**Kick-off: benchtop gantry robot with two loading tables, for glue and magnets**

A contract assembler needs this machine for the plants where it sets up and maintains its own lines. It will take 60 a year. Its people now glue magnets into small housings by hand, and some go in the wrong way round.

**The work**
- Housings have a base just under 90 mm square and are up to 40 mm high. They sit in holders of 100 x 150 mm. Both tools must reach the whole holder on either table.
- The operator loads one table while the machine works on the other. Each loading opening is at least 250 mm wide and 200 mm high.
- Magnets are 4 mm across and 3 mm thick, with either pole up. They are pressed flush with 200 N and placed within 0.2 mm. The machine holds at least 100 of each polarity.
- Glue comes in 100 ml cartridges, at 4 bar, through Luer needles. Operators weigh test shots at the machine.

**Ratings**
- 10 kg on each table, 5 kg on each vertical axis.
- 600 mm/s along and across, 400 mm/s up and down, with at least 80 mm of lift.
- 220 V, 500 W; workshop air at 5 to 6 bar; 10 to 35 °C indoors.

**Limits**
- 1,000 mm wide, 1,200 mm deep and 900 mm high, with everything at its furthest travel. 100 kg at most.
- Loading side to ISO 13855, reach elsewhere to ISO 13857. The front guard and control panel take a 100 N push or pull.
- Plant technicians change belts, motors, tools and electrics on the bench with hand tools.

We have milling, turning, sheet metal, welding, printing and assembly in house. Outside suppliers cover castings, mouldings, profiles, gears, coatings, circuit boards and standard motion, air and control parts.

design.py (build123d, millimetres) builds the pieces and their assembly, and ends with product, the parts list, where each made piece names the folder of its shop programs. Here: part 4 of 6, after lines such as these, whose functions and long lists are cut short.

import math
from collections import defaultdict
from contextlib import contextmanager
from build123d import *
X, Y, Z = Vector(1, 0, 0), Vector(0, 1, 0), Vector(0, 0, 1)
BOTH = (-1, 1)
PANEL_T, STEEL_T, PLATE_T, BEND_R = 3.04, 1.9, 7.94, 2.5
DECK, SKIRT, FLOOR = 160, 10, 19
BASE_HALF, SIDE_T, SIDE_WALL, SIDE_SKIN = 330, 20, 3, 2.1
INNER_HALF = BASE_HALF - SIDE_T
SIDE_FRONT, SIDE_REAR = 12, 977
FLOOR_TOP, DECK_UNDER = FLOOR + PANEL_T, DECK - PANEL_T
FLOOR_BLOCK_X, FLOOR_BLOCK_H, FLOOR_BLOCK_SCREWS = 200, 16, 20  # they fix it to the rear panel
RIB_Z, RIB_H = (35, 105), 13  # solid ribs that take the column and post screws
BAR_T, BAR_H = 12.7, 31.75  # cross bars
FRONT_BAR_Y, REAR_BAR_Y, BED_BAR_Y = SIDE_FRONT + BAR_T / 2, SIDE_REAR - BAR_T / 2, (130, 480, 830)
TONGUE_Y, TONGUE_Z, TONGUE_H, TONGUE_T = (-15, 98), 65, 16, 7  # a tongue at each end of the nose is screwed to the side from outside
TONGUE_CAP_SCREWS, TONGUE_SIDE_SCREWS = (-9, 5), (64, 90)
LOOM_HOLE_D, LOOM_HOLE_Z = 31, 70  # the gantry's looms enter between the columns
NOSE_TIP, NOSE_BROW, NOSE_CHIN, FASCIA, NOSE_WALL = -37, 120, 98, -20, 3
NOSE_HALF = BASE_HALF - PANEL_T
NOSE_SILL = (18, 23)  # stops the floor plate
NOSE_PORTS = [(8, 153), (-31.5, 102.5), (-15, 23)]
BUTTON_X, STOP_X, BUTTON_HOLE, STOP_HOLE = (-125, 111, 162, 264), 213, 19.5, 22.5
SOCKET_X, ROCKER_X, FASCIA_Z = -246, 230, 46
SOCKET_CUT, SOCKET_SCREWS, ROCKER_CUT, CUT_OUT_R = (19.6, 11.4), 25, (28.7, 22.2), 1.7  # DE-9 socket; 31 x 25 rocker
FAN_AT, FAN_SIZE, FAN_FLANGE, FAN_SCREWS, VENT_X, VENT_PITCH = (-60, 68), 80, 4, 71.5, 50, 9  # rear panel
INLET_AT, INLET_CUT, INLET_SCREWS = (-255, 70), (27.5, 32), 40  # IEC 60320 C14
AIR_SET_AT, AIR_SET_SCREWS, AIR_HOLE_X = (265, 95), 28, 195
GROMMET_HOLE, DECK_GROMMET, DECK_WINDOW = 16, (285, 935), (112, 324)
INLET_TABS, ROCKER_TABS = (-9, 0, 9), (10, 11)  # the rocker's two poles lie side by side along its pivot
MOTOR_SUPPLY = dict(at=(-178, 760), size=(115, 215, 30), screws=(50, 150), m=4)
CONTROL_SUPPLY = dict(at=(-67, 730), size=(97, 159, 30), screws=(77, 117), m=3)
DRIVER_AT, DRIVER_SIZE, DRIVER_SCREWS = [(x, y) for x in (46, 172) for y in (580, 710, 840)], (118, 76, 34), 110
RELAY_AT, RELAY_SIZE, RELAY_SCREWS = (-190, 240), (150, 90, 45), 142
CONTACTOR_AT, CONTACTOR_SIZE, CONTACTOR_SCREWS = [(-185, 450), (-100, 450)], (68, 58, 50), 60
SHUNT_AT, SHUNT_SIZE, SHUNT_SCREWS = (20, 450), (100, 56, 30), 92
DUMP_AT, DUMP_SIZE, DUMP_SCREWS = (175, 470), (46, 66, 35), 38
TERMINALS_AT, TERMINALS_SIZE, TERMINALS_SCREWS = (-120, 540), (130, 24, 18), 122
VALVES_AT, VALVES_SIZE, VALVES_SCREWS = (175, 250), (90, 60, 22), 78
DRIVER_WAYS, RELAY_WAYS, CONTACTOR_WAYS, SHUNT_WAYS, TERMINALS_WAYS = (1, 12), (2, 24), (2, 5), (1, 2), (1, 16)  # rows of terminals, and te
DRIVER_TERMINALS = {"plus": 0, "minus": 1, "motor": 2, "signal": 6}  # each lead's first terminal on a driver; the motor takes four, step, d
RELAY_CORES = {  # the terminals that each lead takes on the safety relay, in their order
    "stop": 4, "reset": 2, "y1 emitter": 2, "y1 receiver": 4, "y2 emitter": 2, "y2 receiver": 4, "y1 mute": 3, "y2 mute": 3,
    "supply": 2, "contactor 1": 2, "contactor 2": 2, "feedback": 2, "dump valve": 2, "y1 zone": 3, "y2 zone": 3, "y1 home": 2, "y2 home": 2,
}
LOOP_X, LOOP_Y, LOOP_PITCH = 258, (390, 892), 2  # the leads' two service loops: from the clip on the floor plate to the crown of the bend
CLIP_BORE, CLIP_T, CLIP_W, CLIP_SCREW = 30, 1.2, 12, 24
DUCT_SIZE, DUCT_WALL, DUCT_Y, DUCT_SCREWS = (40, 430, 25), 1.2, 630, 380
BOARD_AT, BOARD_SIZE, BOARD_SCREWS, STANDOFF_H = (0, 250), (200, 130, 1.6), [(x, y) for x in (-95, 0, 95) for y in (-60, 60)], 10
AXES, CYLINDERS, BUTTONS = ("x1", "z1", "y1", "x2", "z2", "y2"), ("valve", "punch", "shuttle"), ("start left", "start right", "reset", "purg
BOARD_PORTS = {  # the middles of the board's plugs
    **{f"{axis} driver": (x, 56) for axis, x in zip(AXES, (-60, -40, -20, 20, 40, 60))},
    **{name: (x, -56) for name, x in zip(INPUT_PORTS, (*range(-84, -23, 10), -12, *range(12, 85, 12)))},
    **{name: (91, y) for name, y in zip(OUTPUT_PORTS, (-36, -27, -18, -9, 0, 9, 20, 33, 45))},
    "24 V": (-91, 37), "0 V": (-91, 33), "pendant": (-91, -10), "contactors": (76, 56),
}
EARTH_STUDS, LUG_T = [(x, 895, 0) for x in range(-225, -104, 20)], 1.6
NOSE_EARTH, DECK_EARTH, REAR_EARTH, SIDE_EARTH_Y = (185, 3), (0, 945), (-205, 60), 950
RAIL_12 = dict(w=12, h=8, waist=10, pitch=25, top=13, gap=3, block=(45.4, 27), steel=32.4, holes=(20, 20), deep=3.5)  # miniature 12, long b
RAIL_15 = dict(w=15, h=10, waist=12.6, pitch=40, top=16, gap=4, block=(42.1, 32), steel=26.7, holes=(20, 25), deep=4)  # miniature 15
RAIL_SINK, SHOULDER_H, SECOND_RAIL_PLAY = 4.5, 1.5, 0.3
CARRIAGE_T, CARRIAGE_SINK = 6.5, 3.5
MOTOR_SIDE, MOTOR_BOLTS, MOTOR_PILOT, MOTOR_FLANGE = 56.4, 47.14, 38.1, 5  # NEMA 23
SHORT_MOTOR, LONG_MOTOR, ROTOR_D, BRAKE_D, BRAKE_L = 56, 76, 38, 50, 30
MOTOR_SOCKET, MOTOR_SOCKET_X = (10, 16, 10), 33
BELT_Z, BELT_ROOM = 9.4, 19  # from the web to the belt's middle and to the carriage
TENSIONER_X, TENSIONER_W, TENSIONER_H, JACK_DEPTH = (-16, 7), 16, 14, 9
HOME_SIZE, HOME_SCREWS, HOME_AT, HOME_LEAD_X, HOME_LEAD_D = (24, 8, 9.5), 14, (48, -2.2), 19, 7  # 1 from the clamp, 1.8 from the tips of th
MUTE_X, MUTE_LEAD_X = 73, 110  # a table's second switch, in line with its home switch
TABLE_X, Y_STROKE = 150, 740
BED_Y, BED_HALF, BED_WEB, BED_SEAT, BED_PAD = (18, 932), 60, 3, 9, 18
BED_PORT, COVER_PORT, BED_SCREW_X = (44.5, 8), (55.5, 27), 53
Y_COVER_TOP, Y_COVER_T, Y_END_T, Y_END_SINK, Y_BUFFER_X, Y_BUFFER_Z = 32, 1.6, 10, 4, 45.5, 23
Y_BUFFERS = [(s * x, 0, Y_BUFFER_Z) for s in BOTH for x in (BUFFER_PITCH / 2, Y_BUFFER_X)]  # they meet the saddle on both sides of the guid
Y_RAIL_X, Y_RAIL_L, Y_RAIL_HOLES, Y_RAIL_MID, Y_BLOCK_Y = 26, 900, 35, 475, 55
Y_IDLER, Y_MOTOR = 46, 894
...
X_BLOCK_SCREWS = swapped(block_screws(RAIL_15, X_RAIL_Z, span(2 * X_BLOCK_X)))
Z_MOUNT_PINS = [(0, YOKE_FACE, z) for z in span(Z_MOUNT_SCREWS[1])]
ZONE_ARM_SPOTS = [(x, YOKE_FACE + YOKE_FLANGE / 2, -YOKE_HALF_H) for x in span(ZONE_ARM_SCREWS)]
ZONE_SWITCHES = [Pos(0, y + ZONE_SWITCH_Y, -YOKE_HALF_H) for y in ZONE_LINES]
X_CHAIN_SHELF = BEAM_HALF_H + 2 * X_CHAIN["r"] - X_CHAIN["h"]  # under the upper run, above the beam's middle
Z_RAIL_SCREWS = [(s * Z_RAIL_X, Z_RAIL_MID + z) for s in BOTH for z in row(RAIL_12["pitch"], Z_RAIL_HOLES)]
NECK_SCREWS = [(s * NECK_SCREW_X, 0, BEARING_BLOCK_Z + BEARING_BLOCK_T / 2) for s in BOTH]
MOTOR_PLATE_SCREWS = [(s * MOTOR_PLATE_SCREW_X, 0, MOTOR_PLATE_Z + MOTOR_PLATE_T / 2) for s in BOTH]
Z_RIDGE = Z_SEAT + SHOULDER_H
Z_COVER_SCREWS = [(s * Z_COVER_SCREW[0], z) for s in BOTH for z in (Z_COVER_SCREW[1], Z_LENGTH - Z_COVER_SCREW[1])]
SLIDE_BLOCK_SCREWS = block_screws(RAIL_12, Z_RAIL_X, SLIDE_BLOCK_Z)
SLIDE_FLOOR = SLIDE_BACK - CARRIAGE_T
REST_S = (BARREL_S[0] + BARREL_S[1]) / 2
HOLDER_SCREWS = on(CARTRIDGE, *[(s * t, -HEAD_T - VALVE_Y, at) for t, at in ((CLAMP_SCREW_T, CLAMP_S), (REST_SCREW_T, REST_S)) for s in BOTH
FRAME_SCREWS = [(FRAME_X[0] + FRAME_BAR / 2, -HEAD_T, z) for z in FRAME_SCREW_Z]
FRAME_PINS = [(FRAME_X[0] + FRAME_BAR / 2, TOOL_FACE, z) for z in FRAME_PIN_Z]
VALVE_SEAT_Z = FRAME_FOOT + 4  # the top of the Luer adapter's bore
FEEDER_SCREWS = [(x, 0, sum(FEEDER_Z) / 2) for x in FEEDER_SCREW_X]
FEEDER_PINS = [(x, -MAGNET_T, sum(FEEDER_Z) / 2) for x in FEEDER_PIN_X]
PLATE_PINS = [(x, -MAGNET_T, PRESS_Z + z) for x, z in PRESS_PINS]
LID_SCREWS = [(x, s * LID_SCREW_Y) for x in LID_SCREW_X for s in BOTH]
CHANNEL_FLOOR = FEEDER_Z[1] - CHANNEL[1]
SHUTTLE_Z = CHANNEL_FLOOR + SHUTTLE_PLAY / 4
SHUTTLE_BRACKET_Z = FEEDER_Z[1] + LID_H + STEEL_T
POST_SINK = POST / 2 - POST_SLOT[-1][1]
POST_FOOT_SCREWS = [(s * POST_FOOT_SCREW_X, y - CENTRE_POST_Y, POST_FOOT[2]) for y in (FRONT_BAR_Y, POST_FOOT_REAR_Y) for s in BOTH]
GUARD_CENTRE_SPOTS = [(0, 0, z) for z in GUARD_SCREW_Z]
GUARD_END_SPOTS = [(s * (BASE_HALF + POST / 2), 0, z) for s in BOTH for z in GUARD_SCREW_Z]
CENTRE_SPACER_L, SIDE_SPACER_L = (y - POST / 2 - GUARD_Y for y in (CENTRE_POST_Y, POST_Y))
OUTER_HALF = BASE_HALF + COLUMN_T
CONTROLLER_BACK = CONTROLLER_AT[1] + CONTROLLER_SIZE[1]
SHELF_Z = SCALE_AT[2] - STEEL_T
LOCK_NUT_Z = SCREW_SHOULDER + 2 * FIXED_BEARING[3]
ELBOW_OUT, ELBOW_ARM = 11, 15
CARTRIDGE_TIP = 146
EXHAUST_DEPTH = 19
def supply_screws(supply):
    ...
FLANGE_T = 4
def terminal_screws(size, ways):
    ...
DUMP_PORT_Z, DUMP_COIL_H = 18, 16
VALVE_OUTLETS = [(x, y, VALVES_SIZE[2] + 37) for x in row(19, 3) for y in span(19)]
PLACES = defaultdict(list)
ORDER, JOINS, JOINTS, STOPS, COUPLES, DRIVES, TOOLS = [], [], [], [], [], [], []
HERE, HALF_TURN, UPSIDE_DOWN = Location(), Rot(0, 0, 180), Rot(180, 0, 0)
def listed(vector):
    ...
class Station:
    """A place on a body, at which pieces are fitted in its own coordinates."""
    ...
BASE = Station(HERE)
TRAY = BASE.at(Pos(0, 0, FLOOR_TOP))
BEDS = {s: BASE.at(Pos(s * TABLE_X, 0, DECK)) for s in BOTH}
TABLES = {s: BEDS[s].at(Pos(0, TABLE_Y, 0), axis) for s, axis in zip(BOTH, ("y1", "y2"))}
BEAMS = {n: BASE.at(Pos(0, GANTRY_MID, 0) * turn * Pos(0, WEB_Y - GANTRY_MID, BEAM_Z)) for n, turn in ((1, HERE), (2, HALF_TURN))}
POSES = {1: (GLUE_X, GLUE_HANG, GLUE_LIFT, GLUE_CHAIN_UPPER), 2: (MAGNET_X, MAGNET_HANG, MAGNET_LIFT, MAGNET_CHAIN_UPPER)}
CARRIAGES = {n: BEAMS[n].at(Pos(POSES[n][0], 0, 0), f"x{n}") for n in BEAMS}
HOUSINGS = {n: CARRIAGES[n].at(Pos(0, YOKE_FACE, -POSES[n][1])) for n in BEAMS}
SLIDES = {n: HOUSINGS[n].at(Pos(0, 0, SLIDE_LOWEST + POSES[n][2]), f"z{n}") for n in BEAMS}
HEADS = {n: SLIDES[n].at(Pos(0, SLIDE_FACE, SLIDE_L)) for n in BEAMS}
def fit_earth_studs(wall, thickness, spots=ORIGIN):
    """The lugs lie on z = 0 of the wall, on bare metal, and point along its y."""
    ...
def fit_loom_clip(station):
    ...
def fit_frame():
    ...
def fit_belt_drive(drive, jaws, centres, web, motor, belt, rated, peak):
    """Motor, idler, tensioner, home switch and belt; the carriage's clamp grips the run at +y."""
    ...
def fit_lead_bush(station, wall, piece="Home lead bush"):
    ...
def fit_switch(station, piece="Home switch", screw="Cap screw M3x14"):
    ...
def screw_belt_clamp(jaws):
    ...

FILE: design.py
def fit_table_axis(s):
    bed, table = BEDS[s], TABLES[s]
    lengthwise, drive, jaws = Rot(0, 0, 90), bed.at(Y_DRIVE), table.at(facing((0, 0, SADDLE_UNDER), Z, Y))
    bed.at(Pos(0, TABLE_Y, SADDLE_UNDER)).joint(table.body, "slide", Y, (0, Y_STROKE))
    channel, = bed.put("Y bed", Z, 40)
    for x in (HOME_LEAD_X, MUTE_LEAD_X):
        fit_lead_bush(drive.at(Pos(x, HOME_AT[1])), channel)
    bed.screws("Cap screw M4x16", [(t * BED_SCREW_X, y, BED_WEB) for t in BOTH for y in BED_BAR_Y], Z)
    bed.put("Y rail", Z, 30, *[Pos(t * Y_RAIL_X, Y_RAIL_MID, BED_SEAT) * lengthwise for t in BOTH])
    bed.screws("Cap screw M3x10", [(x, y, BED_SEAT + RAIL_12["h"] - RAIL_SINK) for x, y in Y_RAIL_SCREWS], Z)
    table.put("Guide block 12", -Y, 200, *[Pos(p) * lengthwise for p in grid(2 * Y_RAIL_X, 2 * Y_BLOCK_Y, BED_SEAT)])
    fit_switch(drive.at(Pos(MUTE_X, HOME_AT[1])), "Mute switch")
    fit_belt_drive(drive, jaws, Y_MOTOR - Y_IDLER, BED_WEB, "Y", "Y belt", 60, 110)
    bed.screws("Cap screw M4x20", [(0, SIDE_FRONT + 4.5, -JACK_DEPTH)], -Y)
    table.put("Saddle", Z, 50)
    screw_belt_clamp(jaws)
    table.screws("Cap screw M3x6", [(x, y, SADDLE_UNDER + CARRIAGE_T - CARRIAGE_SINK) for x, y in SADDLE_BLOCK_SCREWS], Z)
    ends = bed.at(Pos(0, BED_Y[0], 0)), bed.at(Pos(0, BED_Y[1], 0) * HALF_TURN)
    for k, end in enumerate(ends):
        with end.bench(f"{table.body} end {k + 1}", Z, 40):
            end.put("Y end plate", Z, 30)
            end.put("Buffer", Y, 15, *[facing(p, Y) for p in Y_BUFFERS])
    bed.put("Y cover", Z, 40)
    for end in ends:
        for screw, (x, z) in (("Cap screw M4x16", BED_PORT), ("Cap screw M3x12", COVER_PORT)):
            end.screws(screw, [(t * x, Y_END_SINK - Y_END_T, z) for t in BOTH], -Y)


def fit_nose():
    """With four screws out of the base's sides it pulls off to the front, and uncovers its switches and the belts' jack screws."""
    with BASE.bench("nose", -Y, 120):
        nose, = BASE.put("Nose", Z, 30)
        BASE.pins(nose, NOSE_PINS, Y, "Frame pin")
        fit_earth_studs(BASE.at(Pos(*NOSE_EARTH, NOSE_SILL[1])), NOSE_SILL[1] - NOSE_SILL[0])
        for panel in (BASE.at(on_slope(x)) for x in BUTTON_X):
            panel.put("Push button", Z, 40)
            panel.put("Push button nut", -Z, 35)
        stop = BASE.at(on_slope(STOP_X))
        stop.step([stop.copy("Emergency stop body"), stop.copy("Emergency stop mushroom")], Z, 40)
        stop.put("Emergency stop nut", -Z, 35, Pos(0, 0, -NOSE_WALL - 4))
        rocker, socket = (BASE.at(facing((x, FASCIA, FASCIA_Z), -Y, X)) for x in (ROCKER_X, SOCKET_X))
        JOINS.append([rocker.step([rocker.copy("Mains switch housing"), rocker.copy("Mains switch rocker")], Z, 35)[0], nose, "snap"])
        socket.step([socket.copy("Pendant socket shell"), socket.copy("Pendant socket insert")], Z, 20)
        socket.screws("Button screw M3x6", [(x, 0, 1) for x in span(SOCKET_SCREWS)], Z)
        for s in BOTH:
            BASE.put("Nose cap", X * s, 20, Pos(NOSE_HALF if s > 0 else -BASE_HALF, 0, 0))
            BASE.screws("Button screw M3x8", [(s * BASE_HALF, y, z) for y, z in NOSE_PORTS], X * s)
            BASE.put("Nose tongue", Y, 40, facing((s * NOSE_HALF, 0, TONGUE_Z), Z * s, X * s))
            BASE.screws("Button screw M4x10", [(s * BASE_HALF, y, TONGUE_Z) for y in TONGUE_CAP_SCREWS], X * s)
    for s in BOTH:
        BASE.screws("Button screw M4x10", [(s * BASE_HALF, y, TONGUE_Z) for y in TONGUE_SIDE_SCREWS], X * s)


def fit_electrics():
    """The floor plate is wired while it stands behind the base, and slides in; the rear panel holds it, and is drawn out with it."""
    with TRAY.bench("electrics", Y, SIDE_REAR):
        under = TRAY.at(Pos(0, 0, -PANEL_T))
        floor, = under.put("Floor plate", Z, 30)
        JOINS.extend([nut, floor, "press"] for nut in under.put("Clinch nut", -Z, 10, *[facing(p, -Z) for p in UNIT_SCREWS + FLOOR_CLIP_SCREWS]))
        TRAY.put("Floor block", Z, 30, *[Pos(s * FLOOR_BLOCK_X, REAR_BAR_Y, 0) for s in BOTH])
        under.screws("Button screw M4x10", FLOOR_SCREWS, -Z)
        TRAY.put("Motor supply", Z, 50, Pos(*MOTOR_SUPPLY["at"]))
        TRAY.put("Control supply", Z, 50, Pos(*CONTROL_SUPPLY["at"]))
        under.screws("Button screw M4x6", SUPPLY_SCREWS[4], -Z)
        under.screws("Button screw M3x5", SUPPLY_SCREWS[3], -Z)  # they may enter the case by 2
        for piece, (spots, _) in FLANGED_UNITS.items():
            TRAY.put(piece, Z, 70, *[Pos(*p) for p in spots])
        TRAY.at(Pos(0, 0, FLANGE_T)).screws("Cap screw M4x10", UNIT_SCREWS, Z)
        fit_earth_studs(TRAY, PANEL_T, EARTH_STUDS)
        for s, spot in zip(BOTH, FLOOR_CLIP_SCREWS):
            fit_loom_clip(TRAY.at(facing(spot, Z, X * s)))
            TRAY.put("Loom duct", Z, 40, Pos(s * LOOP_X, DUCT_Y, 0))
        TRAY.at(Pos(0, 0, DUCT_WALL)).screws("Button screw M3x6", FLOOR_DUCT_SCREWS, Z)
        board = TRAY.at(Pos(*BOARD_AT))
        board.put("Standoff", Z, 20, *[Pos(*p) for p in BOARD_SCREWS])
        board.put("Motion board", Z, 40, Pos(0, 0, STANDOFF_H))
        board.screws("Button screw M3x6", [(*p, STANDOFF_H + BOARD_SIZE[2]) for p in BOARD_SCREWS], Z)
    rear = BASE.at(Pos(0, SIDE_REAR, 0))
    with rear.bench("rear panel", Y, 60):
        rear.put("Rear panel", Y, 30)
        fan = rear.at(facing((FAN_AT[0], 0, FAN_AT[1]), -Y, X))
        fan.put("Fan", Z, 30)
        fan.bolts("Button screw M4x12", grid(FAN_SCREWS, FAN_SCREWS, -PANEL_T), -Z, PANEL_T + FAN_FLANGE)
        fit_earth_studs(rear.at(facing((REAR_EARTH[0], 0, REAR_EARTH[1]), -Y, X)), PANEL_T)
        inlet = rear.at(facing((INLET_AT[0], PANEL_T, INLET_AT[1]), Y, -X))
        inlet.put("Mains inlet", Z, 45)
        inlet.screws("Button screw M3x8", [(x, 0, 3) for x in span(INLET_SCREWS)], Z)
        rear.put("Air set", Y, 30, Pos(AIR_SET_AT[0], PANEL_T, AIR_SET_AT[1]))
        rear.screws("Button screw M4x10", [(x, 0, AIR_SET_AT[1]) for x in span(AIR_SET_SCREWS, AIR_SET_AT[0])], -Y)
        rear.put("Grommet", Y, 20, facing((AIR_HOLE_X, 0, AIR_SET_AT[1]), Y))
    rear.screws("Button screw M4x10", [(x, PANEL_T, z) for x, z in REAR_SCREWS], Y)


NEST_Z = TABLE_Z + TABLE_SIZE[2] + 2 * FIXTURE_SIZE[2]
NESTS = {s: TABLES[s].at(Pos(-s * FIXTURE_SHIFT, 0, NEST_Z)) for s in BOTH}
Y_CHAINS = {s: BEDS[s].at(facing((s * Y_CHAIN_X, Y_CHAIN_BEND, 0), Z, -Y)) for s in BOTH}

def fit_fixture(s):
    table, nest, layer = TABLES[s].at(Pos(0, 0, TABLE_Z) * (HALF_TURN if s > 0 else HERE)), NESTS[s], FIXTURE_SIZE[2]
    plate, = table.put("Table", Z, 30)
    table.screws("Cap screw M4x12", grid(*TABLE_SCREWS, TABLE_SIZE[2] - 4.5), Z)
    JOINS.extend([dowel, plate, "press"] for dowel in nest.put("Dowel", Z, 30, *[Pos(0, y, -2 * layer - DOWEL_SEAT) for y in DOWEL_Y]))
    edge = -TABLE_SIZE[0] / 2
    table.put("Y chain bracket", -X, 30, facing((edge, 0, Y_BRACKET_DROP), -Z, -X))
    table.screws("Button screw M4x10", [(edge - STEEL_T, y, TABLE_SIZE[2] / 2) for y in span(Y_BRACKET_SCREWS)], -X)
    nest.put("Fixture base", Z, 40, Pos(0, 0, -2 * layer))
    nest.put("Fixture plate", Z, 40, Pos(0, 0, -layer))
    nest.screws("Cap screw M5x25", grid(*FIXTURE_SCREWS, -FIXTURE_SINK), Z)
    with nest.bench(f"{nest.body} nest", Z, 50):
        holder, = nest.put("Nest", Z, 30)
        for t in BOTH:
            for y in PART_SWITCH_Y:
                switch = nest.at(facing((t * NEST_SIZE[0] / 2, y, 0), Z, X * t))
                switch.step([switch.copy("Part switch"), switch.copy("Left switch lever" if t * y > 0 else "Right switch lever")], X, 20)
            nest.screws("Cap screw M2x12", [(t * (NEST_SIZE[0] / 2 + PART_SWITCH_T), y, z) for y in PART_SWITCH_Y for z in PART_SWITCH_Z], X * t)
    nest.screws("Cap screw M5x20", [(t * x, y, NEST_GRIP) for x, y in NEST_SCREWS for t in BOTH], Z)
    TOOLS.append({"on": holder, "at": nest.point((0, -10, NEST_RIB[1])), "payload_kg": 10})
    fit_chain(Y_CHAINS[s], HERE, nest.body, Y_CHAIN, "Y drag chain", "Y drag chain", -Y_CHAIN_LOWER, Y_CHAIN_UPPER, ["Button screw M3x6", "Cap screw M3x10"])


def fit_chain(fixed, bend, body, chain, lower, upper, start, length, screws):
    fixed.put(f"{lower} fixed run", Z, 40)
    fixed.screws(screws[0], [(start + d, 0, chain["wall"]) for d in chain["screws"]], Z)
    moving = fixed.at(bend, body)
    moving.put(f"{upper} moving run", Z, 10)
    moving.bolts(screws[1], [(d - length, 0, 2 * chain["r"] - chain["h"] + chain["wall"]) for d in chain["screws"]], Z, chain["wall"] + STEEL_T)


def fit_zone_switches(beam, carriage):
    for strip in map(beam.at, ZONE_STRIPS):
        strip.put("Zone strip", -Z, 20)
        strip.at(Pos(0, 0, -STEEL_T)).screws("Button screw M3x8", ZONE_SCREWS, -Z)
    with carriage.bench("zone arm", -Z, 30):
        carriage.put("Zone arm", Z, 20)
        for switch in map(carriage.at, ZONE_SWITCHES):
            switch.put("Zone switch", Z, 20)
            switch.screws("Cap screw M3x6", [(x, 0, ZONE_SWITCH[2] - CARRIAGE_SINK) for x in span(HOME_SCREWS)], Z)
    carriage.at(Pos(0, 0, -PANEL_T)).screws("Button screw M4x10", ZONE_ARM_SPOTS, -Z)


def fit_gantry(n):
    beam, carriage, (x, _, _, _) = BEAMS[n], CARRIAGES[n], POSES[n]
    beam.at(Pos(x, -BELT_ROOM, 0)).joint(carriage.body, "slide", X, span(X_STROKE, -x))
    for turn, s in ((HALF_TURN, -1), (HERE, 1)):
        column = beam.at(Pos(s * BASE_HALF, COLUMN_Y, -BEAM_Z) * turn)
        post, = column.put("Column", X, 40)
        column.screws("Cap screw M8x20", [(COLUMN_WALL, t * COLUMN_SCREW_Y, z) for t in BOTH for z in RIB_Z], X)
        column.pins(post, [(COLUMN_T / 2, COLUMN_PIN_Y, COLUMN_TOP)], Z)
    with beam.bench(f"beam {n}", Z, 120):
        box, = beam.put("Beam", Z, 30)
        fit_lead_bush(beam.at(X_DRIVE * Pos(HOME_LEAD_X, HOME_AT[1])), box, "Web lead bush")
        fit_lead_bush(beam.at(facing(X_HOME_EXIT, Y)), box)
        beam.put("X rail", -Y, 50, *[facing((0, BEAM_SEAT, s * X_RAIL_Z), -Y, X) for s in BOTH])
        beam.screws("Cap screw M3x10", [(u, BEAM_SEAT - RAIL_15["h"] + RAIL_SINK, z) for u, z in X_RAIL_SCREWS], -Y)
        carriage.put("Guide block 15", -X, BASE_HALF + x + 80, *[facing((u, BEAM_SEAT, z), -Y, X) for u, z, _ in grid(2 * X_BLOCK_X, 2 * X_RAIL_Z)])
        jaws = carriage.at(facing((0, -BELT_ROOM, 0), -Y, -X))
        fit_belt_drive(beam.at(X_DRIVE), jaws, 2 * X_PULLEY_X, BEAM_WEB, "X", "X belt", 90, 130)
        plate, = carriage.put("X carriage plate", -Y, 50, Pos(0, YOKE_BACK, 0))
        screw_belt_clamp(jaws)
        carriage.screws("Cap screw M3x6", [(u, YOKE_BACK + CARRIAGE_SINK, z) for u, z in X_BLOCK_SCREWS], -Y)
        carriage.pins(plate, [(u, YOKE_BACK, 0) for u in span(YOKE_PINS)], -Y)
        yoke, = carriage.put("Yoke", -Y, 40)
        carriage.screws("Cap screw M5x12", [(u, YOKE_BACK - YOKE_T, z) for u, z, _ in grid(*YOKE_SCREWS)], -Y)
        carriage.pins(yoke, Z_MOUNT_PINS, -Y)
        if n == 1:
            fit_zone_switches(beam, carriage)
        for piece, s in (("Motor end block", -1), ("Idler end block", 1)):
            end = beam.at(Pos(s * BASE_HALF, 0, 0))
            end.pins(box, [(0, y, z) for y, z in BEAM_PINS], X * s)
            with end.bench(f"{piece.lower()} {n}", X * s, 40):
                end.put(piece, Z, 30)
                end.put("Buffer", X * -s, 15, *[facing(p, X * -s) for p in X_BUFFERS])
            end.screws("Cap screw M6x30", [(s * (COLUMN_T - END_BLOCK_SINK), y, z) for y, z in BEAM_PORTS], X * s)
        beam.screws("Cap screw M4x40", [(OUTER_HALF - X_JACK_SINK, BEAM_WEB + JACK_DEPTH, 0)], X)
        beam.put("X cover", -Y, 30)
        beam.screws("Button screw M4x10", [(u, X_COVER_BACK - X_COVER_T, z) for u, z, _ in grid(2 * X_COVER_SCREW[0], 2 * X_COVER_SCREW[1])], -Y)
    beam.screws("Cap screw M8x80", on(Pos(0, COLUMN_Y, 0), *grid(2 * BASE_HALF + COLUMN_T, 2 * COLUMN_PORT, BEAM_HALF_H - COLUMN_BOLT_SINK)), Z)


def fit_z_axis(n):
    housing, slide, (x, hang, lift, upper) = HOUSINGS[n], SLIDES[n], POSES[n]
    axis = housing.at(Pos(0, SCREW_Y, 0))
    spindle, nut = axis.at(body=f"z{n} screw"), slide.at(Pos(0, SCREW_Y, NUT_BRACKET_Z))
    housing.at(Pos(0, SLIDE_BACK, SLIDE_LOWEST + lift)).joint(slide.body, "slide", Z, (-lift, Z_STROKE - lift))
    axis.joint(spindle.body, "hinge", Z)
    with housing.bench(f"z{n} housing", -Y, 60):
        housing.put("Z housing", Z, 30)
        housing.put("Z rail", -Y, 90, *[facing((s * Z_RAIL_X, -Z_SEAT, Z_RAIL_MID), -Y, Z) for s in BOTH])
        housing.screws("Cap screw M3x8", [(u, RAIL_SINK - Z_SEAT - RAIL_12["h"], z) for u, z in Z_RAIL_SCREWS], -Y)
        home = housing.at(facing((Z_HOME_AT[0], -Z_BACK - HOME_PAD[1], Z_HOME_AT[1]), -Y, Z))
        home.put("Home switch pad", Z, 90, Pos(0, 0, -HOME_PAD[1] / 2))
        fit_switch(home, screw="Cap screw M3x20")  # the upper block's steel covers its face at the top of the stroke
    housing.screws("Cap screw M4x16", [(u, HEAD_SINK - Z_RIDGE, hang + z) for u, z, _ in grid(*Z_MOUNT_SCREWS)], -Y)
    slide.put("Guide block 12", -Z, 110 + lift, *[facing((s * Z_RAIL_X, -Z_SEAT, z), -Y, Z) for s in BOTH for z in SLIDE_BLOCK_Z])
    with slide.bench(f"z{n} slide", -Y, 90):
        HEADS[n].pins(*slide.put("Z slide", -Y, 30), HEAD_PINS, -Y)
    slide.screws("Cap screw M3x6", [(u, SLIDE_FLOOR + CARRIAGE_SINK, z) for u, z in SLIDE_BLOCK_SCREWS], -Y)
    with axis.bench(f"z{n} fixed bearing", -Y, 100):
        axis.put("Bearing housing", Z, 30, Pos(0, 0, BEARING_BLOCK_Z))
        for z in (SCREW_SHOULDER, SCREW_SHOULDER + FIXED_BEARING[3]):
            axis.at(Pos(0, 0, z)).pair("Fixed bearing outer ring", "Fixed bearing inner ring", spindle.body, Z, 30)
        axis.put("Bearing retainer", Z, 20, Pos(0, 0, LOCK_NUT_Z))
        axis.screws("Button screw M3x8", [(0, y, LOCK_NUT_Z + STEEL_T) for y in span(RETAINER_SCREWS)], Z)
        housing.put("Buffer", -Z, 15, facing((0, Z_BUFFER_Y, BEARING_BLOCK_Z), -Z))
    housing.screws("Cap screw M5x12", NECK_SCREWS, Y)
    nut.put("Nut bracket", -Y, 80)
    nut.screws("Cap screw M4x40", [(s * NUT_BRACKET_SCREW_X, SLIDE_FLOOR - SCREW_Y - NUT_BRACKET_SIZE[1] + NUT_BRACKET_SINK, NUT_BRACKET_SIZE[2] / 2) for s in BOTH], -Y)
    ball_screw = axis.step([spindle.copy("Ball screw"), nut.copy("Ball nut")], -Z, 205)
    nut.screws("Cap screw M4x20", [(u, v, -NUT_FLANGE[2]) for u, v in NUT_BOLTS], -Z)
    spindle.put("Lock nut", Z, 40, Pos(0, 0, LOCK_NUT_Z))
    floating = axis.at(Pos(0, 0, -FLOATING_BEARING[3])).pair("Floating bearing outer ring", "Floating bearing inner ring", spindle.body, -Z, 20)
    with housing.bench(f"z{n} foot", -Z, 30):
        housing.put("Z foot", Z, 30)
        housing.put("Buffer", Z, 15, *[Pos(p) for p in Z_FOOT_BUFFERS])
    housing.screws("Button screw M3x16", [(u, v, -Z_END_T) for u, v in Z_PORTS], -Z)
    coupling, = spindle.put("Coupling", Z, 40, Pos(0, 0, COUPLING_Z))
    axis.put("Z motor plate", Z, 120, Pos(0, 0, MOTOR_PLATE_Z))
    housing.screws("Cap screw M4x16", MOTOR_PLATE_SCREWS, Y)
    flange = axis.at(Pos(0, 0, MOTOR_PLATE_Z + MOTOR_PLATE_T) * UPSIDE_DOWN * HALF_TURN)
    motor = flange.pair("Z motor", "Z motor shaft", spindle.body, -Z, 130)
    flange.screws("Cap screw M4x12", grid(MOTOR_BOLTS, MOTOR_BOLTS, -MOTOR_FLANGE), -Z)
    cap, = housing.put("Z cap", Z, 30, Pos(0, 0, Z_LENGTH))
    fit_lead_bush(housing.at(Pos(*Z_CABLE_HOLE[:2], Z_LENGTH + Z_END_T)), cap, "Z cap bush")
    housing.screws("Button screw M3x16", [(u, v, Z_LENGTH + Z_END_T) for u, v in Z_PORTS], Z)
    housing.put("Z cover", -Y, 30)
    housing.screws("Button screw M4x10", [(u, Z_COVER_BACK - Z_COVER_T, z) for u, z in Z_COVER_SCREWS], -Y)
    housing.put("X chain bracket", Z, 40, facing((0, 0, hang + X_CHAIN_SHELF), -Z, Y))
    housing.screws("Button screw M4x6", [(s * CHAIN_SCREW_X, STEEL_T, hang + CHAIN_SCREW_RISE) for s in BOTH], Y)
    JOINS.extend([[coupling, ball_screw[0], "clamp"], [coupling, motor[1], "clamp"], [floating[1], ball_screw[0], "press"]])
    COUPLES.append({"follows": spindle.body, "drive": slide.body, "ratio": -360 / SCREW_LEAD, "between": ball_screw, "unit": True})
    DRIVES.append({"joint": slide.body, "by": motor, "rated": 140, "peak": 300, "speed": 400, "brake": True})


def fit_glue_head():
    head = HEADS[1]
    tilted, valve = head.at(CARTRIDGE), head.at(Pos(VALVE_X, VALVE_Y, 0))
    with head.bench("head plate", -Y, 30):
        head.put("Head plate", -Y, 30)
        head.put("Loom mast", Y, 20, Pos(MAST_X, MAST_D / 2, 0))
        head.screws("Cap screw M3x10", [(MAST_X, CARRIAGE_SINK - HEAD_T, z) for z in MAST_SCREW_Z], -Y)
    head.screws("Cap screw M4x10", [(x, HEAD_SINK - HEAD_T, z) for x, z in HEAD_SCREWS], -Y)
    with head.bench("glue head", -Y, 60):
        plate, = head.put("Tool plate", -Y, 30)
        head.pins(plate, TOOL_PINS, Y)
        head.pins(plate, FRAME_PINS, -Y)
        head.put("Valve frame", -Y, 30)
        tilted.put("Barrel rest", -Y, 30, Pos(0, 0, REST_S))
        tilted.put("Barrel clamp", -Y, 30, Pos(0, 0, CLAMP_S))
        head.screws("Cap screw M4x16", HOLDER_SCREWS + FRAME_SCREWS, Y)
        cylinder = valve.at(Pos(0, 0, FRAME_TOP))
        parts = cylinder.pair("Valve cylinder", "Valve cylinder rod", "valve", Z, 30)
        cylinder.screws("Cap screw M4x14", grid(*SMALL_CYLINDER_SCREWS, -FRAME_BAR), -Z)
        cylinder.put("Elbow fitting", -Y, 20, *[facing((0, -SMALL_CYLINDER / 2, z), -Y, arm) for z, arm in zip(VALVE_PORTS, (Z - X * 0.5, Z))])
        cylinder.joint("valve", "slide", Z, (0, VALVE_STROKE))
        cylinder.at(body="valve").put("Floating joint", -Z, 20, Pos(0, 0, -VALVE_ROD_OUT))
        valve.at(body="valve").put("Valve stem", -Z, 20, Pos(0, 0, VALVE_SEAT_Z))
        with valve.bench("valve body", -Z, 50):
            head.put("Valve body", Z, 30)
            valve.put("Stem seal", Z, 25, Pos(0, 0, VALVE_BODY_TOP - 1))
            valve.put("Valve gland", Z, 25, Pos(0, 0, VALVE_BODY_TOP))
            valve.screws("Button screw M3x8", [(0, y, VALVE_BODY_TOP + STEEL_T) for y in span(GLAND_SCREWS)], Z)
            adapter, = valve.put("Luer adapter", -Z, 15, Pos(0, 0, FRAME_FOOT))
            needle, = valve.put("Needle", -Z, 15, Pos(0, 0, FRAME_FOOT))
            head.put("Straight fitting", X, 15, facing((VALVE_BODY_RIGHT, VALVE_Y, VALVE_INLET_Z), X))
        head.screws("Button screw M4x20", [(FRAME_X[0], VALVE_Y, VALVE_SCREW_Z)], -X)
        head.put("Valve knob", -X, 30, facing((FRAME_X[0], VALVE_Y, VALVE_KNOB_Z), -X))
    head.screws("Cap screw M4x16", [(x, TOOL_FACE, z) for x, z in TOOL_SCREWS], -Y)
    barrel, = tilted.put("Barrel", Z, 110, Pos(0, 0, BARREL_S[0]))
    clamp = tilted.at(Pos(0, 0, CLAMP_S))
    clamp.put("Exhaust valve", -Y, 30, Pos(EXHAUST_T, -CLAMP_HALF, 0))
    clamp.screws("Cap screw M3x25", [(EXHAUST_T, -CLAMP_HALF - EXHAUST_DEPTH, z) for z in span(EXHAUST_SCREWS)], -Y)
    for way in (X, -Y):
        clamp.put("Barrel thumb screw", way, 30, facing(way * (BARREL_D / 2 + 12), way))
    tie = tilted.copy("Cable tie", Pos(0, 0, TIE_S))
    ORDER.append({"put": [tie], "in_place": "tied"})
    tilted.step([tilted.copy("Glue cartridge"), tilted.copy("Glue cartridge piston", Pos(0, 0, CARTRIDGE_RIM - 30))], Z, 213)
    with tilted.bench("barrel cap", Z, 40):
        tilted.put("Barrel cap", Z, 40, Pos(0, 0, CAP_S[0]))
        tilted.put("Cap gasket", -Z, 30, Pos(0, 0, GASKET_S))
    tilted.put("Straight fitting", Z, 15, Pos(0, 0, CAP_S[2]))
    tilted.put("Straight fitting", -Z, 15, facing((0, 0, CARTRIDGE_TIP), -Z))
    JOINS.extend([[tie, barrel, "tie"], [needle, adapter, "press"]])  # the needle is twisted onto a Luer lock by hand
    STOPS.append({"joint": "valve", "at": 0, "between": ["Valve stem-1", adapter]})
    DRIVES.append({"joint": "valve", "by": parts, "rated": 42, "peak": 51, "speed": 100})
    TOOLS.insert(0, {"on": needle, "at": valve.point((0, 0, NEEDLE_TIP)), "payload_kg": 5})


def fit_magnet_head():
    head = HEADS[2]
    line, press = head.at(Pos(0, PUNCH_Y, 0)), head.at(Pos(0, PRESS_Y, PRESS_Z))
    ram = line.at(body="punch")
    with head.bench("magnet head", -Y, 60):
        head.pins(*head.put("Magnet plate", -Y, 30), PLATE_PINS, -Y)
        with line.bench("feeder", -Y, 30):
            feeder, = line.put("Feeder", Z, 30, Pos(0, 0, FEEDER_Z[0]))
            head.pins(feeder, FEEDER_PINS, Y)
            line.pins(feeder, [(x, y, FEEDER_Z[1]) for x, y in LID_PINS], Z)
            pin, = line.put("Stop pin", Z, 20, Pos(STOP_PIN_X, 0, CHANNEL_FLOOR - STOP_PIN_SEAT))
            nozzle, = line.put("Nozzle", -Z, 20, Pos(0, 0, FEEDER_Z[0]))
            line.put("Nozzle ring", -Z, 15, Pos(0, 0, NOZZLE_TIP + NOZZLE_RING_Z))
        head.screws("Cap screw M4x20", FEEDER_SCREWS, Y)
    head.screws("Cap screw M4x20", [(x, -MAGNET_T, z) for x, z in HEAD_SCREWS], -Y)
    shuttle = line.at(body="shuttle")
    pusher = line.at(facing((SHUTTLE_CYLINDER_X, 0, SHUTTLE_ROD_Z), -X, Z))
    with line.bench("shuttle", Z, 20):
        line.put("Shuttle bracket", Z, 30, facing((SHUTTLE_CYLINDER_X, 0, SHUTTLE_BRACKET_Z), -Z, X))
        pushing = pusher.pair("Shuttle cylinder", "Shuttle cylinder rod", "shuttle", Z, 40)
        pusher.screws("Button screw M4x6", grid(*SMALL_CYLINDER_SCREWS, -STEEL_T), -Z)
        pusher.at(body="shuttle").put("Floating joint", -Z, 20, Pos(0, 0, -SHUTTLE_ROD_OUT))
        slider, = shuttle.put("Shuttle", X, 40, Pos(SHUTTLE_X[0], 0, SHUTTLE_Z))
        shuttle.screws("Cap screw M3x8", [(SHUTTLE_X[0] + SHUTTLE_T, 0, SHUTTLE_ROD_Z)], X)
    with press.bench("press", -Y, 40):
        pressing = press.pair("Press cylinder", "Press cylinder ram", "punch", Z, 30)
        plate = press.at(Pos(0, 0, PRESS_PLATE[0]), "punch")
        with ram.bench("punch arm", -Z, 20):
            plate.pins(*ram.put("Punch arm", Z, 20, Pos(0, 0, ARM_Z)), [(0, y, 0) for y in span(ARM_PINS)], Z)
            ram.put("Punch", -Z, 20, Pos(0, 0, ARM_Z))
        plate.screws("Cap screw M4x16", grid(*ARM_SCREWS, -ARM_T), -Z)
    press.screws("Cap screw M5x50", [(x, -PRESS_SIZE[1] / 2, z) for x, z in PRESS_SCREWS], -Y)
    line.put("Feeder lid", -Y, 40, Pos(0, 0, FEEDER_Z[1]))
    line.screws("Cap screw M3x30", [(x, y, SHUTTLE_BRACKET_Z - STEEL_T * (x > 0)) for x, y in LID_SCREWS], Z)
    press.put("Elbow fitting", -Y, 20, *[facing((0, -PRESS_SIZE[1] / 2, z), -Y, arm) for z, arm in zip(PRESS_PORTS, (Z - X * 0.5, Z))])
    pusher.put("Elbow fitting", -Y, 20, *[facing((0, -SMALL_CYLINDER / 2, z), -Y, X) for z in SHUTTLE_PORTS])
    head.put("Tube stay", -Y, 30, facing((0, -MAGNET_T, STAY_Z), -Z, -Y))
    head.screws("Button screw M4x10", [(x, -MAGNET_T - STEEL_T, STAY_Z - STAY_LEG + 8) for x in span(STAY_SCREWS)], -Y)
    grommets = line.put("Tube grommet", Z, 20, *[Pos(s * TUBE_X, 0, STAY_Z - STEEL_T) for s in BOTH])
    tubes = line.put("Magnet tube", Z, 280, *[Pos(s * TUBE_X, 0, FEEDER_Z[1] + LID_H - TUBE_SOCKET) for s in BOTH])
    JOINS.extend([tube, grommet, "press"] for tube, grommet in zip(tubes, grommets))
    JOINS.extend([[nozzle, feeder, "glue"], [pin, feeder, "press"]])
    STOPS.extend({"joint": "shuttle", "at": end, "between": [slider, pin]} for end in (0, TUBE_X))
    press.joint("punch", "slide", -Z, (0, PRESS_STROKE))
    pusher.joint("shuttle", "slide", Z, (0, TUBE_X))
    # Cylinders are rated at 5 bar and peak at 6. While the punch presses, Z2 stands on its brake (390 N) and its motor (470 N).
    DRIVES.append({"joint": "punch", "by": pressing, "rated": 245, "peak": 295, "speed": 200})
    DRIVES.append({"joint": "shuttle", "by": pushing, "rated": 42, "peak": 51, "speed": 200})
    TOOLS.insert(1, {"on": nozzle, "at": line.point((0, 0, NOZZLE_TIP)), "payload_kg": 5})


CURTAINS = [BASE.at(facing((x, y, CURTAIN_Z), Z, X * s)) for s in BOTH for x, y in ((s * POST / 2, CENTRE_POST_Y), (-s * BASE_HALF, POST_Y))]
LAMP = BASE.at(Pos(LAMP_X, WEB_Y + LAMP_Y, LAMP_Z))
CONTROLLER = BASE.at(Pos(CONTROLLER_AT))


def fit_guard():
    """With its nuts started on their screws, the pane slides down the posts' front slots."""
    guard = BASE.at(Pos(0, GUARD_Y, 0))
    with guard.bench("guard", Z, POST_TOP - DECK):
        guard.put("Guard pane", -Y, 30)
        guard.put("Centre guard spacer", Y, 20, *[facing(p, -Y) for p in GUARD_CENTRE_SPOTS])
        guard.put("Side guard spacer", Y, 20, *[facing(p, -Y) for p in GUARD_END_SPOTS])
        guard.at(Pos(0, -GUARD_SPIGOT_L, 0)).put("Large washer", -Y, 20, *[facing(p, -Y) for p in GUARD_CENTRE_SPOTS + GUARD_END_SPOTS])
        for screw, spots, length in (("Button screw M4x25", GUARD_CENTRE_SPOTS, CENTRE_SPACER_L), ("Button screw M4x35", GUARD_END_SPOTS, SIDE_SPACER_L)):
            guard.at(Pos(0, -GUARD_SPIGOT_L - LARGE_WASHER[2], 0)).screws(screw, spots, -Y)
            guard.at(Pos(0, length, 0)).put("Slot nut", Y, 20, *[facing(p, Z, -Y) for p in spots])

def fit_posts():
    centre = BASE.at(Pos(0, CENTRE_POST_Y, DECK))
    with centre.bench("centre post", Z, 40):
        foot, = centre.put("Post foot", Z, 30)
        posts = centre.put("Centre post", Z, 30, Pos(0, 0, POST_FOOT[2]))
        centre.screws("Cap screw M8x20", [(0, 0, POST_FOOT_SINK)], -Z)
    centre.screws("Cap screw M4x20", POST_FOOT_SCREWS, Z)
    bushes = centre.put("Deck lead bush", -Z, DECK, *[Pos(s * (POST / 2 - SLOT_LEAD[0]), SLOT_LEAD[1], -PANEL_T) for s in BOTH])
    JOINS.extend([bush, foot, "snap"] for bush in bushes)
    for s, turn in zip(BOTH, (HALF_TURN, HERE)):
        posts += BASE.put("Side post", X * s, 30, Pos(s * (BASE_HALF + POST / 2), POST_Y, SKIRT) * turn)
        BASE.screws("Cap screw M6x30", [(s * (BASE_HALF + POST - POST_SINK), POST_Y, z) for z in RIB_Z], X * s)
    for curtain in CURTAINS:
        curtain.put("Slot nut", Z, 280, *[Pos(0, 0, z) for z in CURTAIN_SCREW_Z])
        curtain.step([curtain.copy("Light curtain bar"), curtain.copy("Light curtain window")], X, 30)
        curtain.screws("Cap screw M4x12", [(CURTAIN_SIZE[0] - CURTAIN_SINK, 0, z) for z in CURTAIN_SCREW_Z], X)
    fit_guard()
    caps = BASE.put("Post cap", Z, 20, Pos(0, CENTRE_POST_Y, POST_TOP), *[Pos(s * (BASE_HALF + POST / 2), POST_Y, POST_TOP) for s in BOTH])
    JOINS.extend([cap, post, "press"] for cap, post in zip(caps, posts))  # the caps' pegs are ribbed; they are drawn plain


def fit_accessories():
    corner = LAMP.at(Pos(-OUTER_HALF - LAMP_X, 0, 0))
    with LAMP.bench("stack light", -X, 40):
        corner.put("Lamp bracket", Z, 30, facing((0, 0, 0), -Z, -X))
        lenses = [LAMP.copy(f"Stack light {colour} lens", Pos(0, 0, z)) for colour, z in zip(("green", "amber", "red"), LENS_Z)]
        LAMP.step([LAMP.copy("Stack light body"), *lenses], Z, 30)
        LAMP.bolts("Button screw M3x16", grid(LAMP_SCREWS, LAMP_SCREWS, -LAMP_ANGLE[2]), -Z, LAMP_ANGLE[2] + LAMP_FOOT_T)
    corner.screws("Button screw M4x12", [(-LAMP_ANGLE[2], y, BEAM_Z + LAMP_BRACKET_Z - LAMP_Z) for y in span(LAMP_BRACKET_SCREWS)], -X)
    face = CONTROLLER.at(facing((0, 0, 0), -Y, X))
    with BASE.bench("controller", X, 40):
        fronts = {DISPLAY_Z: ("display", "keypad"), GAUGE_Z: ("gauge bezel", "gauge dial", "gauge pointer"), REGULATOR_Z: ("lock ring", "knob")}
        face.step([CONTROLLER.copy("Controller case"), *[face.copy(f"Controller {part}", Pos(0, z, 0)) for z, parts in fronts.items() for part in parts]], Z, 30)
        # The controller is sold whole; its front's parts are held from inside the case
        JOINS.extend([f"Controller {a}-1", f"Controller {b}-1", how] for a, b, how in (
            ("display", "case", "glue"), ("keypad", "display", "glue"), ("gauge bezel", "case", "press"), ("gauge dial", "gauge bezel", "press"),
            ("gauge pointer", "gauge dial", "press"), ("knob", "case", "press"), ("lock ring", "knob", "press")))
        BASE.put("Controller bracket", Y, 30, facing((OUTER_HALF, CONTROLLER_BACK, ACCESSORY_Z), Y, X))
        BASE.screws("Button screw M4x6", [(CONTROLLER_AT[0] + x, CONTROLLER_BACK + STEEL_T, ACCESSORY_Z + z) for x, z, _ in grid(*CONTROLLER_SCREWS)], Y)
    tie = BEAMS[1].at(Pos(LOOM_TIE_AT))
    tie.put("Loom tie", Z, 20)
    tie.screws("Button screw M3x5", [(0, 0, LOOM_TIE_FOOT)], Z)
    BASE.put("Pendant holder", -X, 30, facing((-OUTER_HALF, COLUMN_AT[0], ACCESSORY_Z), -X, Y))
    for s, column in zip(BOTH, COLUMN_AT):
        BASE.screws("Button screw M3x6", [(s * (OUTER_HALF + STEEL_T), column + y, ACCESSORY_Z + z) for y, z, _ in grid(*ACCESSORY_SCREWS)], X * s)
    BASE.put("Scale shelf", X, 30, Pos(BASE_HALF, SCALE_AT[1], SHELF_Z))
    BASE.screws("Button screw M4x10", [(BASE_HALF + STEEL_T, y, RIB_Z[1]) for y in span(SHELF_SCREWS, SCALE_AT[1])], X)
    scale = BASE.at(Pos(SCALE_AT))
    scale.step([scale.copy("Scale body"), scale.copy("Scale pan")], Z, 30)
    scale.screws("Button screw M4x10", grid(SCALE_SCREWS, SCALE_SCREWS, -STEEL_T), -Z)


X_CHAINS = {n: BEAMS[n].at(Pos(0, X_CHAIN_Y, BEAM_HALF_H)) for n in BEAMS}


def fit_machine():
    fit_frame()
    for s in BOTH:
        fit_table_axis(s)
    fit_nose()
    for s in BOTH:
        fit_fixture(s)
    for stage in (fit_gantry, fit_z_axis):
        for n in BEAMS:
            stage(n)
    for n, name in ((1, "Glue drag chain"), (2, "Magnet drag chain")):
        x, _, _, upper = POSES[n]
        fit_chain(X_CHAINS[n], Pos(x + X_CHAIN_END + upper, 0, 0), f"x{n}", X_CHAIN, "X drag chain", name, X_CHAIN_RUN[0], upper, ["Button screw M4x10", "Button screw M4x12"])
    fit_glue_head()
    fit_magnet_head()
    fit_posts()
    fit_accessories()
    fit_electrics()


# ======== Cables and air tubes. A route is a list of corners (body, point, length of the bend to each side).

BLACK, RED, BLUE, BROWN, EARTH, GREY, CLEAR = "black rubber", "#c8202a plastic", "#2050b0 plastic", "#7a4a22 plastic", "#7fb02a plastic", "grey plastic", "#e4e8ea plastic"
MOTOR_LEAD, SIGNAL_LEAD, SENSOR_LEAD, POWER_WIRE, SWITCH_WIRE, AIR_TUBE, AIR_MAIN, WRAP = 6, 4, 3, 2.8, 2, 4, 6, 10
LOOM_RING, LOOM_BEND, RISER_X, RISER_APART = 5.2, 26, 351, 6.4
FRAME_LEVELS, TRAY_LEVELS = range(92, 120, 3), range(84, 101, 2)  # the leads on the floor plate pass under the Y motors
Z_ARCH = {1: ((-42, 14), (-56, 50)), 2: ((-74, -15), (-72, 34))}  # from the Z cap to the chain: straight back at the front, bowed out at the rear
CABLES, LAID, LOOPED = [], [], []


def lay(d, finish, route):
    """Adds a cable along the route, its corners rounded."""
    through = []

    def add(body, point, way):
        if not through or math.dist(through[-1][1], point) > 1:
            through.append([body, listed(point), listed(way.normalized())])

    add(*route[0][:2], route[1][1] - route[0][1])
    for k in range(1, len(route) - 1):
        body, corner, bend = route[k]
        before, after = corner - route[k - 1][1], route[k + 1][1] - corner
        bend = min(bend or 4 * d, before.length / (1 if k == 1 else 2), after.length / (1 if k == len(route) - 2 else 2))
        add(body, corner - before.normalized() * bend, before)
        add(body, corner + after.normalized() * bend, after)
    add(*route[-1][:2], route[-1][1] - route[-2][1])
    CABLES.append({"d": d, "finish": finish, "through": through})


def beside(route, k, count=8):
    """The route of a loom's k-th lead: the first is its core, the others lie round it."""
    ways = [(b[1] - a[1]).normalized() for a, b in zip(route, route[1:])]
    shift, moved = (Z * LOOM_RING * (k > 0)).rotate(Axis((0, 0, 0), ways[0]), 360 * k / count), []
    for (body, corner, bend), before, after in zip(route, ways[:1] + ways, ways + ways[-1:]):
        mitre = (before + after).normalized()
        moved.append((body, corner + shift - before * (shift.dot(mitre) / before.dot(mitre)), bend))
        shift -= mitre * (2 * shift.dot(mitre))
    return moved


def crossing(d, a, b, levels=TRAY_LEVELS):
    """The way between two routes that end inside the base, square to its walls, on the level where fewest leads are in the way."""
    def climb(route, level):
        end = route[-1][1]
        if len(route) > 1:
            end += (end - route[-2][1]).normalized() * 10 * d
        return Vector(end.X, end.Y, level)

    def option(level, swap):
        p, q = climb(a, level), climb(b, level)
        square = min(abs(p.X - q.X), abs(p.Y - q.Y)) > 7 * d
        return [p, *([Vector(q.X, p.Y, level) if swap else Vector(p.X, q.Y, level)] if square else []), q]

    def boxes(points):
        return [[(min(u, v) - d / 2, max(u, v) + d / 2) for u, v in zip(p, q)] for p, q in zip(points, points[1:])]

    def hindrance(points):
        line = [a[-1][1], *points, b[-1][1]]
        kinks = sum((q - p).get_angle(r - q) > 95 for p, q, r in zip(line, line[1:], line[2:]))
        short = sum((q - p).length < 3 * d for p, q in zip(line, line[1:]))
        return kinks + short, sum(all(u[0] < v[1] and v[0] < u[1] for u, v in zip(box, other)) for box in boxes(points) for other in LAID)

    points = min((option(level, swap) for level in levels for swap in (False, True)), key=hindrance)
    LAID.extend(boxes(points))
    return BASE.route(*points)


def link(d, finish, a, b):
    """Joins two terminals on the floor plate or the rear panel."""
    lay(d, finish, a + crossing(d, a, b) + b[::-1])


def trail(d, finish, a, b):
    """Joins a lead from the frame to its terminal on the floor plate, through a service loop: mains and motors on the left, signals and air on the right."""
    s = -1 if d in (MOTOR_LEAD, POWER_WIRE) else 1
    LOOPED.append(s)
    across, out, _ = (X * LOOP_PITCH * math.sqrt(LOOPED.count(s))).rotate(Axis.Z, 137.5 * LOOPED.count(s))
    x, (clip, crown), eye = s * LOOP_X + across, LOOP_Y, CLIP_BORE / 2 + CLIP_T
    high, low = DECK_UNDER - BAR_H - eye + out, FLOOR_TOP + eye - out
    loop = BASE.route((x, BED_BAR_Y[-1] - 30, high)) + BASE.route((x, crown + out, high), (x, crown + out, low), bend=(high - low) / 2) + BASE.route((x, clip - 30, low))
    lay(d, finish, a + crossing(d, a, loop[::-1], FRAME_LEVELS) + loop + crossing(d, loop[-1:], b) + b[::-1])


def supply_terminal(supply, k):
    """0 live, 1 neutral, 2 earth, 3 and 4 minus, 5 and 6 plus."""
    return TRAY.at(Pos(*supply["at"])).route(supply_screws(supply)[k])


def terminal(at, size, ways, k):
    return TRAY.at(Pos(*at)).route(terminal_screws(size, ways)[k])


def relay(lead, core=0):
    """A sheathed lead is drawn to the first of its terminals"""
    first = sum(list(RELAY_CORES.values())[:list(RELAY_CORES).index(lead)])
    return terminal(RELAY_AT, RELAY_SIZE, RELAY_WAYS, first + core)


def contactor(n, k, out=0):
    """0 to 2 main poles, 3 mirror contact, 4 coil."""
    return terminal(CONTACTOR_AT[n - 1], CONTACTOR_SIZE, CONTACTOR_WAYS, k + out * CONTACTOR_WAYS[1])


def motor_rail(pole, k):
    return terminal(TERMINALS_AT, TERMINALS_SIZE, TERMINALS_WAYS, k + pole * TERMINALS_WAYS[1] // 2)


def driver(axis, lead):
    return terminal(DRIVER_AT[AXES.index(axis)], DRIVER_SIZE, DRIVER_WAYS, DRIVER_TERMINALS[lead])


def port(name):
    return TRAY.at(Pos(*BOARD_AT, STANDOFF_H + BOARD_SIZE[2])).route((*BOARD_PORTS[name], 0))


def air_outlet(k):
    """Two for each valve. With the coil off the second has the air: it shuts the glue valve and holds the punch up."""
    return TRAY.at(Pos(*VALVES_AT)).route(VALVE_OUTLETS[k])


def from_elbow(k, body):
    return Station(PLACES["Elbow fitting"][k], body).route((ELBOW_ARM - 5, 0, ELBOW_OUT), (ELBOW_ARM + 14, 0, ELBOW_OUT))


def from_switch(drive, depth, end=HOME_AT[0] - HOME_SIZE[0] / 2, lead=HOME_LEAD_X):
    return drive.route((end, HOME_AT[1], 7), (lead, HOME_AT[1], 7), (lead, HOME_AT[1], -depth), bend=3.1 * SENSOR_LEAD)


def through_contactors(d, finish, source, k, load):
    for a, b in ((source, contactor(1, k)), (contactor(1, k, 1), contactor(2, k)), (contactor(2, k, 1), load)):
        link(d, finish, a, b)


def wire_power():
    inlet, rocker = Station(PLACES["Mains inlet"][0]), Station(PLACES["Mains switch housing"][0])
    live, earth, neutral = (inlet.route((x, 0, -40), (x, 0, -50)) for x in INLET_TABS)
    tabs = [rocker.route((x, y, -26), (x, y, -60 + 2 * y)) for x, y, _ in grid(*ROCKER_TABS)]
    for k, (finish, core) in enumerate(((BROWN, live), (BLUE, neutral))):
        trail(POWER_WIRE, finish, tabs[k], core)
        trail(POWER_WIRE, finish, tabs[k + 2], supply_terminal(CONTROL_SUPPLY, k))
        through_contactors(POWER_WIRE, finish, supply_terminal(CONTROL_SUPPLY, k), k, supply_terminal(MOTOR_SUPPLY, k))
    through_contactors(SWITCH_WIRE, RED, port("contactors"), 2, port("contactors"))
    through_contactors(SWITCH_WIRE, GREY, relay("feedback"), 3, relay("feedback", 1))
    for n in (1, 2):
        for core, finish in enumerate((RED, BLACK)):
            link(SWITCH_WIRE, finish, relay(f"contactor {n}", core), contactor(n, 4, core))
    lugs = [Station(place).route((12, 0, 2.2), (30, 0, 2.2), (30, 0, 20)) for place in PLACES["Earth lug"]]
    left, right, deck, nose, *studs, rear = lugs
    for stud, end in zip(studs, (earth, supply_terminal(MOTOR_SUPPLY, 2), left, rear, deck, right, nose)):
        (trail if end in (left, deck, right, nose) else link)(POWER_WIRE, EARTH, end, stud)
    link(POWER_WIRE, EARTH, supply_terminal(CONTROL_SUPPLY, 2), supply_terminal(MOTOR_SUPPLY, 2))
    for pole, (finish, source) in enumerate(((RED, 5), (BLACK, 3))):
        link(POWER_WIRE, finish, supply_terminal(MOTOR_SUPPLY, source), motor_rail(pole, 0))
        link(POWER_WIRE, finish, motor_rail(pole, 7), terminal(SHUNT_AT, SHUNT_SIZE, SHUNT_WAYS, pole))
        for k, axis in enumerate(AXES):
            link(POWER_WIRE, finish, motor_rail(pole, k + 1), driver(axis, ("plus", "minus")[pole]))
    for axis in AXES:
        link(SIGNAL_LEAD, GREY, port(f"{axis} driver"), driver(axis, "signal"))
    for finish, k, pole in ((RED, 5, 0), (BLACK, 3, 1)):
        link(POWER_WIRE, finish, supply_terminal(CONTROL_SUPPLY, k), port(("24 V", "0 V")[pole]))
        link(POWER_WIRE, finish, supply_terminal(CONTROL_SUPPLY, k + 1), relay("supply", pole))


def wire_base():
    for name, x in zip(BUTTONS, BUTTON_X):
        trail(SIGNAL_LEAD, GREY, BASE.at(on_slope(x)).route((0, 0, -30), (0, 0, -55)) + BASE.route((x, 55, 102)), relay(name) if name == "reset" else port(name))
    trail(SIGNAL_LEAD, GREY, BASE.at(on_slope(STOP_X)).route((0, 0, -30), (0, 0, -55)) + BASE.route((STOP_X, 70, 102)), relay("stop"))
    link(SIGNAL_LEAD, GREY, relay("tripped"), port("safety relay"))
    link(SIGNAL_LEAD, GREY, relay("armed"), port("reset"))
    trail(SIGNAL_LEAD, GREY, BASE.route((SOCKET_X, FASCIA + 8, FASCIA_Z), (SOCKET_X, 40, FASCIA_Z)), port("pendant"))
    link(SIGNAL_LEAD, GREY, BASE.route((FAN_AT[0], SIDE_REAR - 25, FAN_AT[1]), (FAN_AT[0], SIDE_REAR - 45, FAN_AT[1])), port("fan"))
    island, (_, w, h) = TRAY.at(Pos(*VALVES_AT)), VALVES_SIZE
    for name, (x, _, _) in zip(CYLINDERS, VALVE_OUTLETS[::2]):
        link(SIGNAL_LEAD, GREY, island.route((x, -w / 2 - 30, h + 27)), port(f"{name} solenoid"))
    link(SIGNAL_LEAD, GREY, island.route((VALVE_OUTLETS[-1][0], w / 2 + 30, h + 27)), port("return solenoid"))
    dump, half = TRAY.at(Pos(*DUMP_AT)), DUMP_SIZE[1] / 2
    link(SIGNAL_LEAD, GREY, dump.route((0, -half / 2, DUMP_SIZE[2] + DUMP_COIL_H)), relay("dump valve"))
    outlet, inlet = (dump.route((0, s * (half + 14), DUMP_PORT_Z), (0, s * (half + 34), DUMP_PORT_Z), bend=19) for s in BOTH)
    air_set = BASE.at(Pos(0, SIDE_REAR + PANEL_T + 20, AIR_SET_AT[1])).route((AIR_SET_AT[0] - 32, 0, 0), (AIR_HOLE_X, 0, 0), (AIR_HOLE_X, -60, 0), bend=19)
    link(AIR_MAIN, BLUE, air_set, inlet + dump.route((0, half + 34, 42)))
    lay(AIR_MAIN, BLUE, outlet + island.route((0, w / 2 + 60, h / 2), (0, w / 2 + 14, h / 2)))
    for k, curtain in enumerate(CURTAINS):
        lead = curtain.route((6, 0, 0), (12, 0, -30), (-SLOT_LEAD[0], 0, -72), bend=20)
        if k % 2:
            lead += curtain.route((-SLOT_LEAD[0], 0, POST_LEAD_Z - CURTAIN_Z), (50, 0, POST_LEAD_Z - CURTAIN_Z), bend=3.1 * SENSOR_LEAD)
        else:
            x, y = lead[-1][1].X, CENTRE_POST_Y + SLOT_LEAD[1]
            lead += BASE.route((x, y, DECK + 20), (x, y, 108), (x, y + 40, 108))
        trail(SENSOR_LEAD, BLACK, lead, relay(("y1 emitter", "y2 receiver", "y2 emitter", "y1 receiver")[k]))


def wire_table(s):
    """The nest's four part switches lie in series."""
    axis, chain, drive = TABLES[s].body, Y_CHAINS[s], BEDS[s].at(Y_DRIVE)
    socket = drive.at(Pos(Y_MOTOR - Y_IDLER + MOTOR_SOCKET_X, 0, 5 - BED_WEB - SHORT_MOTOR))
    trail(MOTOR_LEAD, BLACK, socket.route((0, s * MOTOR_SOCKET[1] / 2, 0), (0, s * 30, 0)), driver(axis, "motor"))
    trail(SENSOR_LEAD, GREY, from_switch(drive, 50) + drive.route((HOME_LEAD_X + 30, HOME_AT[1], -50)), port(f"{axis} home"))
    link(SENSOR_LEAD, GREY, port(f"{axis} home"), relay(f"{axis} home"))
    trail(SENSOR_LEAD, BLACK, from_switch(drive, 50, MUTE_X + HOME_SIZE[0] / 2, MUTE_LEAD_X) + drive.route((MUTE_LEAD_X + 30, HOME_AT[1], -50)), relay(f"{axis} mute"))

    def on_nest(*points):
        """x is toward the chain."""
        return NESTS[s].route(*[(s * x, y, z) for x, y, z in points], bend=20)

    def tab(side, y, z, out):
        x, y = NEST_SIZE[0] / 2 + PART_SWITCH_T + 3, y + side * s * PART_SWITCH_TAB_Y
        return (side * x, y, z), (side * (x + out), y, z - 5)

    (front, rear), (low, high), radius, mid = PART_SWITCH_Y, PART_SWITCH_TAB_Z, Y_CHAIN["r"] - Y_CHAIN["h"] / 2, Y_CHAIN["h"] / 2
    moving = chain.at(body=axis)
    run = moving.route((-Y_CHAIN_UPPER - 22, 0, mid + 2 * radius), bend=10) + moving.route((radius, 0, mid + 2 * radius), (radius, 0, mid), bend=radius)
    run += chain.route((-Y_CHAIN_LOWER - 20, 0, mid), bend=20)
    run += BASE.at(Pos(s * DECK_GROMMET[0], DECK_GROMMET[1], DECK)).route((0, -28, 52), (s * 20, 0, 48), (0, 0, 15), (0, 0, -50), (0, -40, -50), bend=14)
    trail(SWITCH_WIRE, RED, on_nest(*tab(1, rear, high, 16)) + beside(run, 1, 4), port(f"{axis} part"))
    trail(SWITCH_WIRE, BLACK, on_nest(*tab(1, front, low, 12), (76, 36, 12)) + beside(run, 3, 4), port(f"{axis} part"))
    lay(SWITCH_WIRE, BLACK, on_nest(*tab(1, rear, low, 12), (70, 81, 4), (-70, 81, 4), *tab(-1, rear, low, 12)[::-1]))
    lay(SWITCH_WIRE, RED, on_nest(*tab(-1, rear, high, 7), (-70, 25, 3), (-70, -45, 3), *tab(-1, front, high, 7)[::-1]))
    lay(SWITCH_WIRE, "dark grey plastic", on_nest(*tab(-1, front, low, 10), (-58, -90, 3), (-8, -94, -18), (36, -90, -4), (72, -88, 10), *tab(1, front, high, 10)[::-1]))


def riser(n, side, top):
    """Down the gap between the columns at gantry n's motor end, and in through the base's side."""
    y, low = GANTRY_MID - WEB_Y + side * RISER_APART, LOOM_HOLE_Z - BEAM_Z
    return BEAMS[n].route((-RISER_X, y, top), (-RISER_X, y, low), (20 - INNER_HALF, y, low), bend=21)


def chain_loom(n):
    """From the moving end of an X drag chain to the base."""
    x, _, _, upper = POSES[n]
    fixed, moving, mid, gap = X_CHAINS[n], X_CHAINS[n].at(Pos(x + X_CHAIN_END, 0, 0), f"x{n}"), X_CHAIN["h"] / 2, GANTRY_MID - WEB_Y + RISER_APART - X_CHAIN_Y
    radius = X_CHAIN["r"] - mid
    route = moving.route((5, 0, mid + 2 * radius), bend=5) + moving.route((upper + radius, 0, mid + 2 * radius), (upper + radius, 0, mid), bend=radius)
    return route + fixed.route((X_CHAIN_RUN[0] - 30, 0, mid), (X_CHAIN_RUN[0] - 55, gap, mid - 3), bend=LOOM_BEND) + riser(n, 1, BEAM_HALF_H - 8)
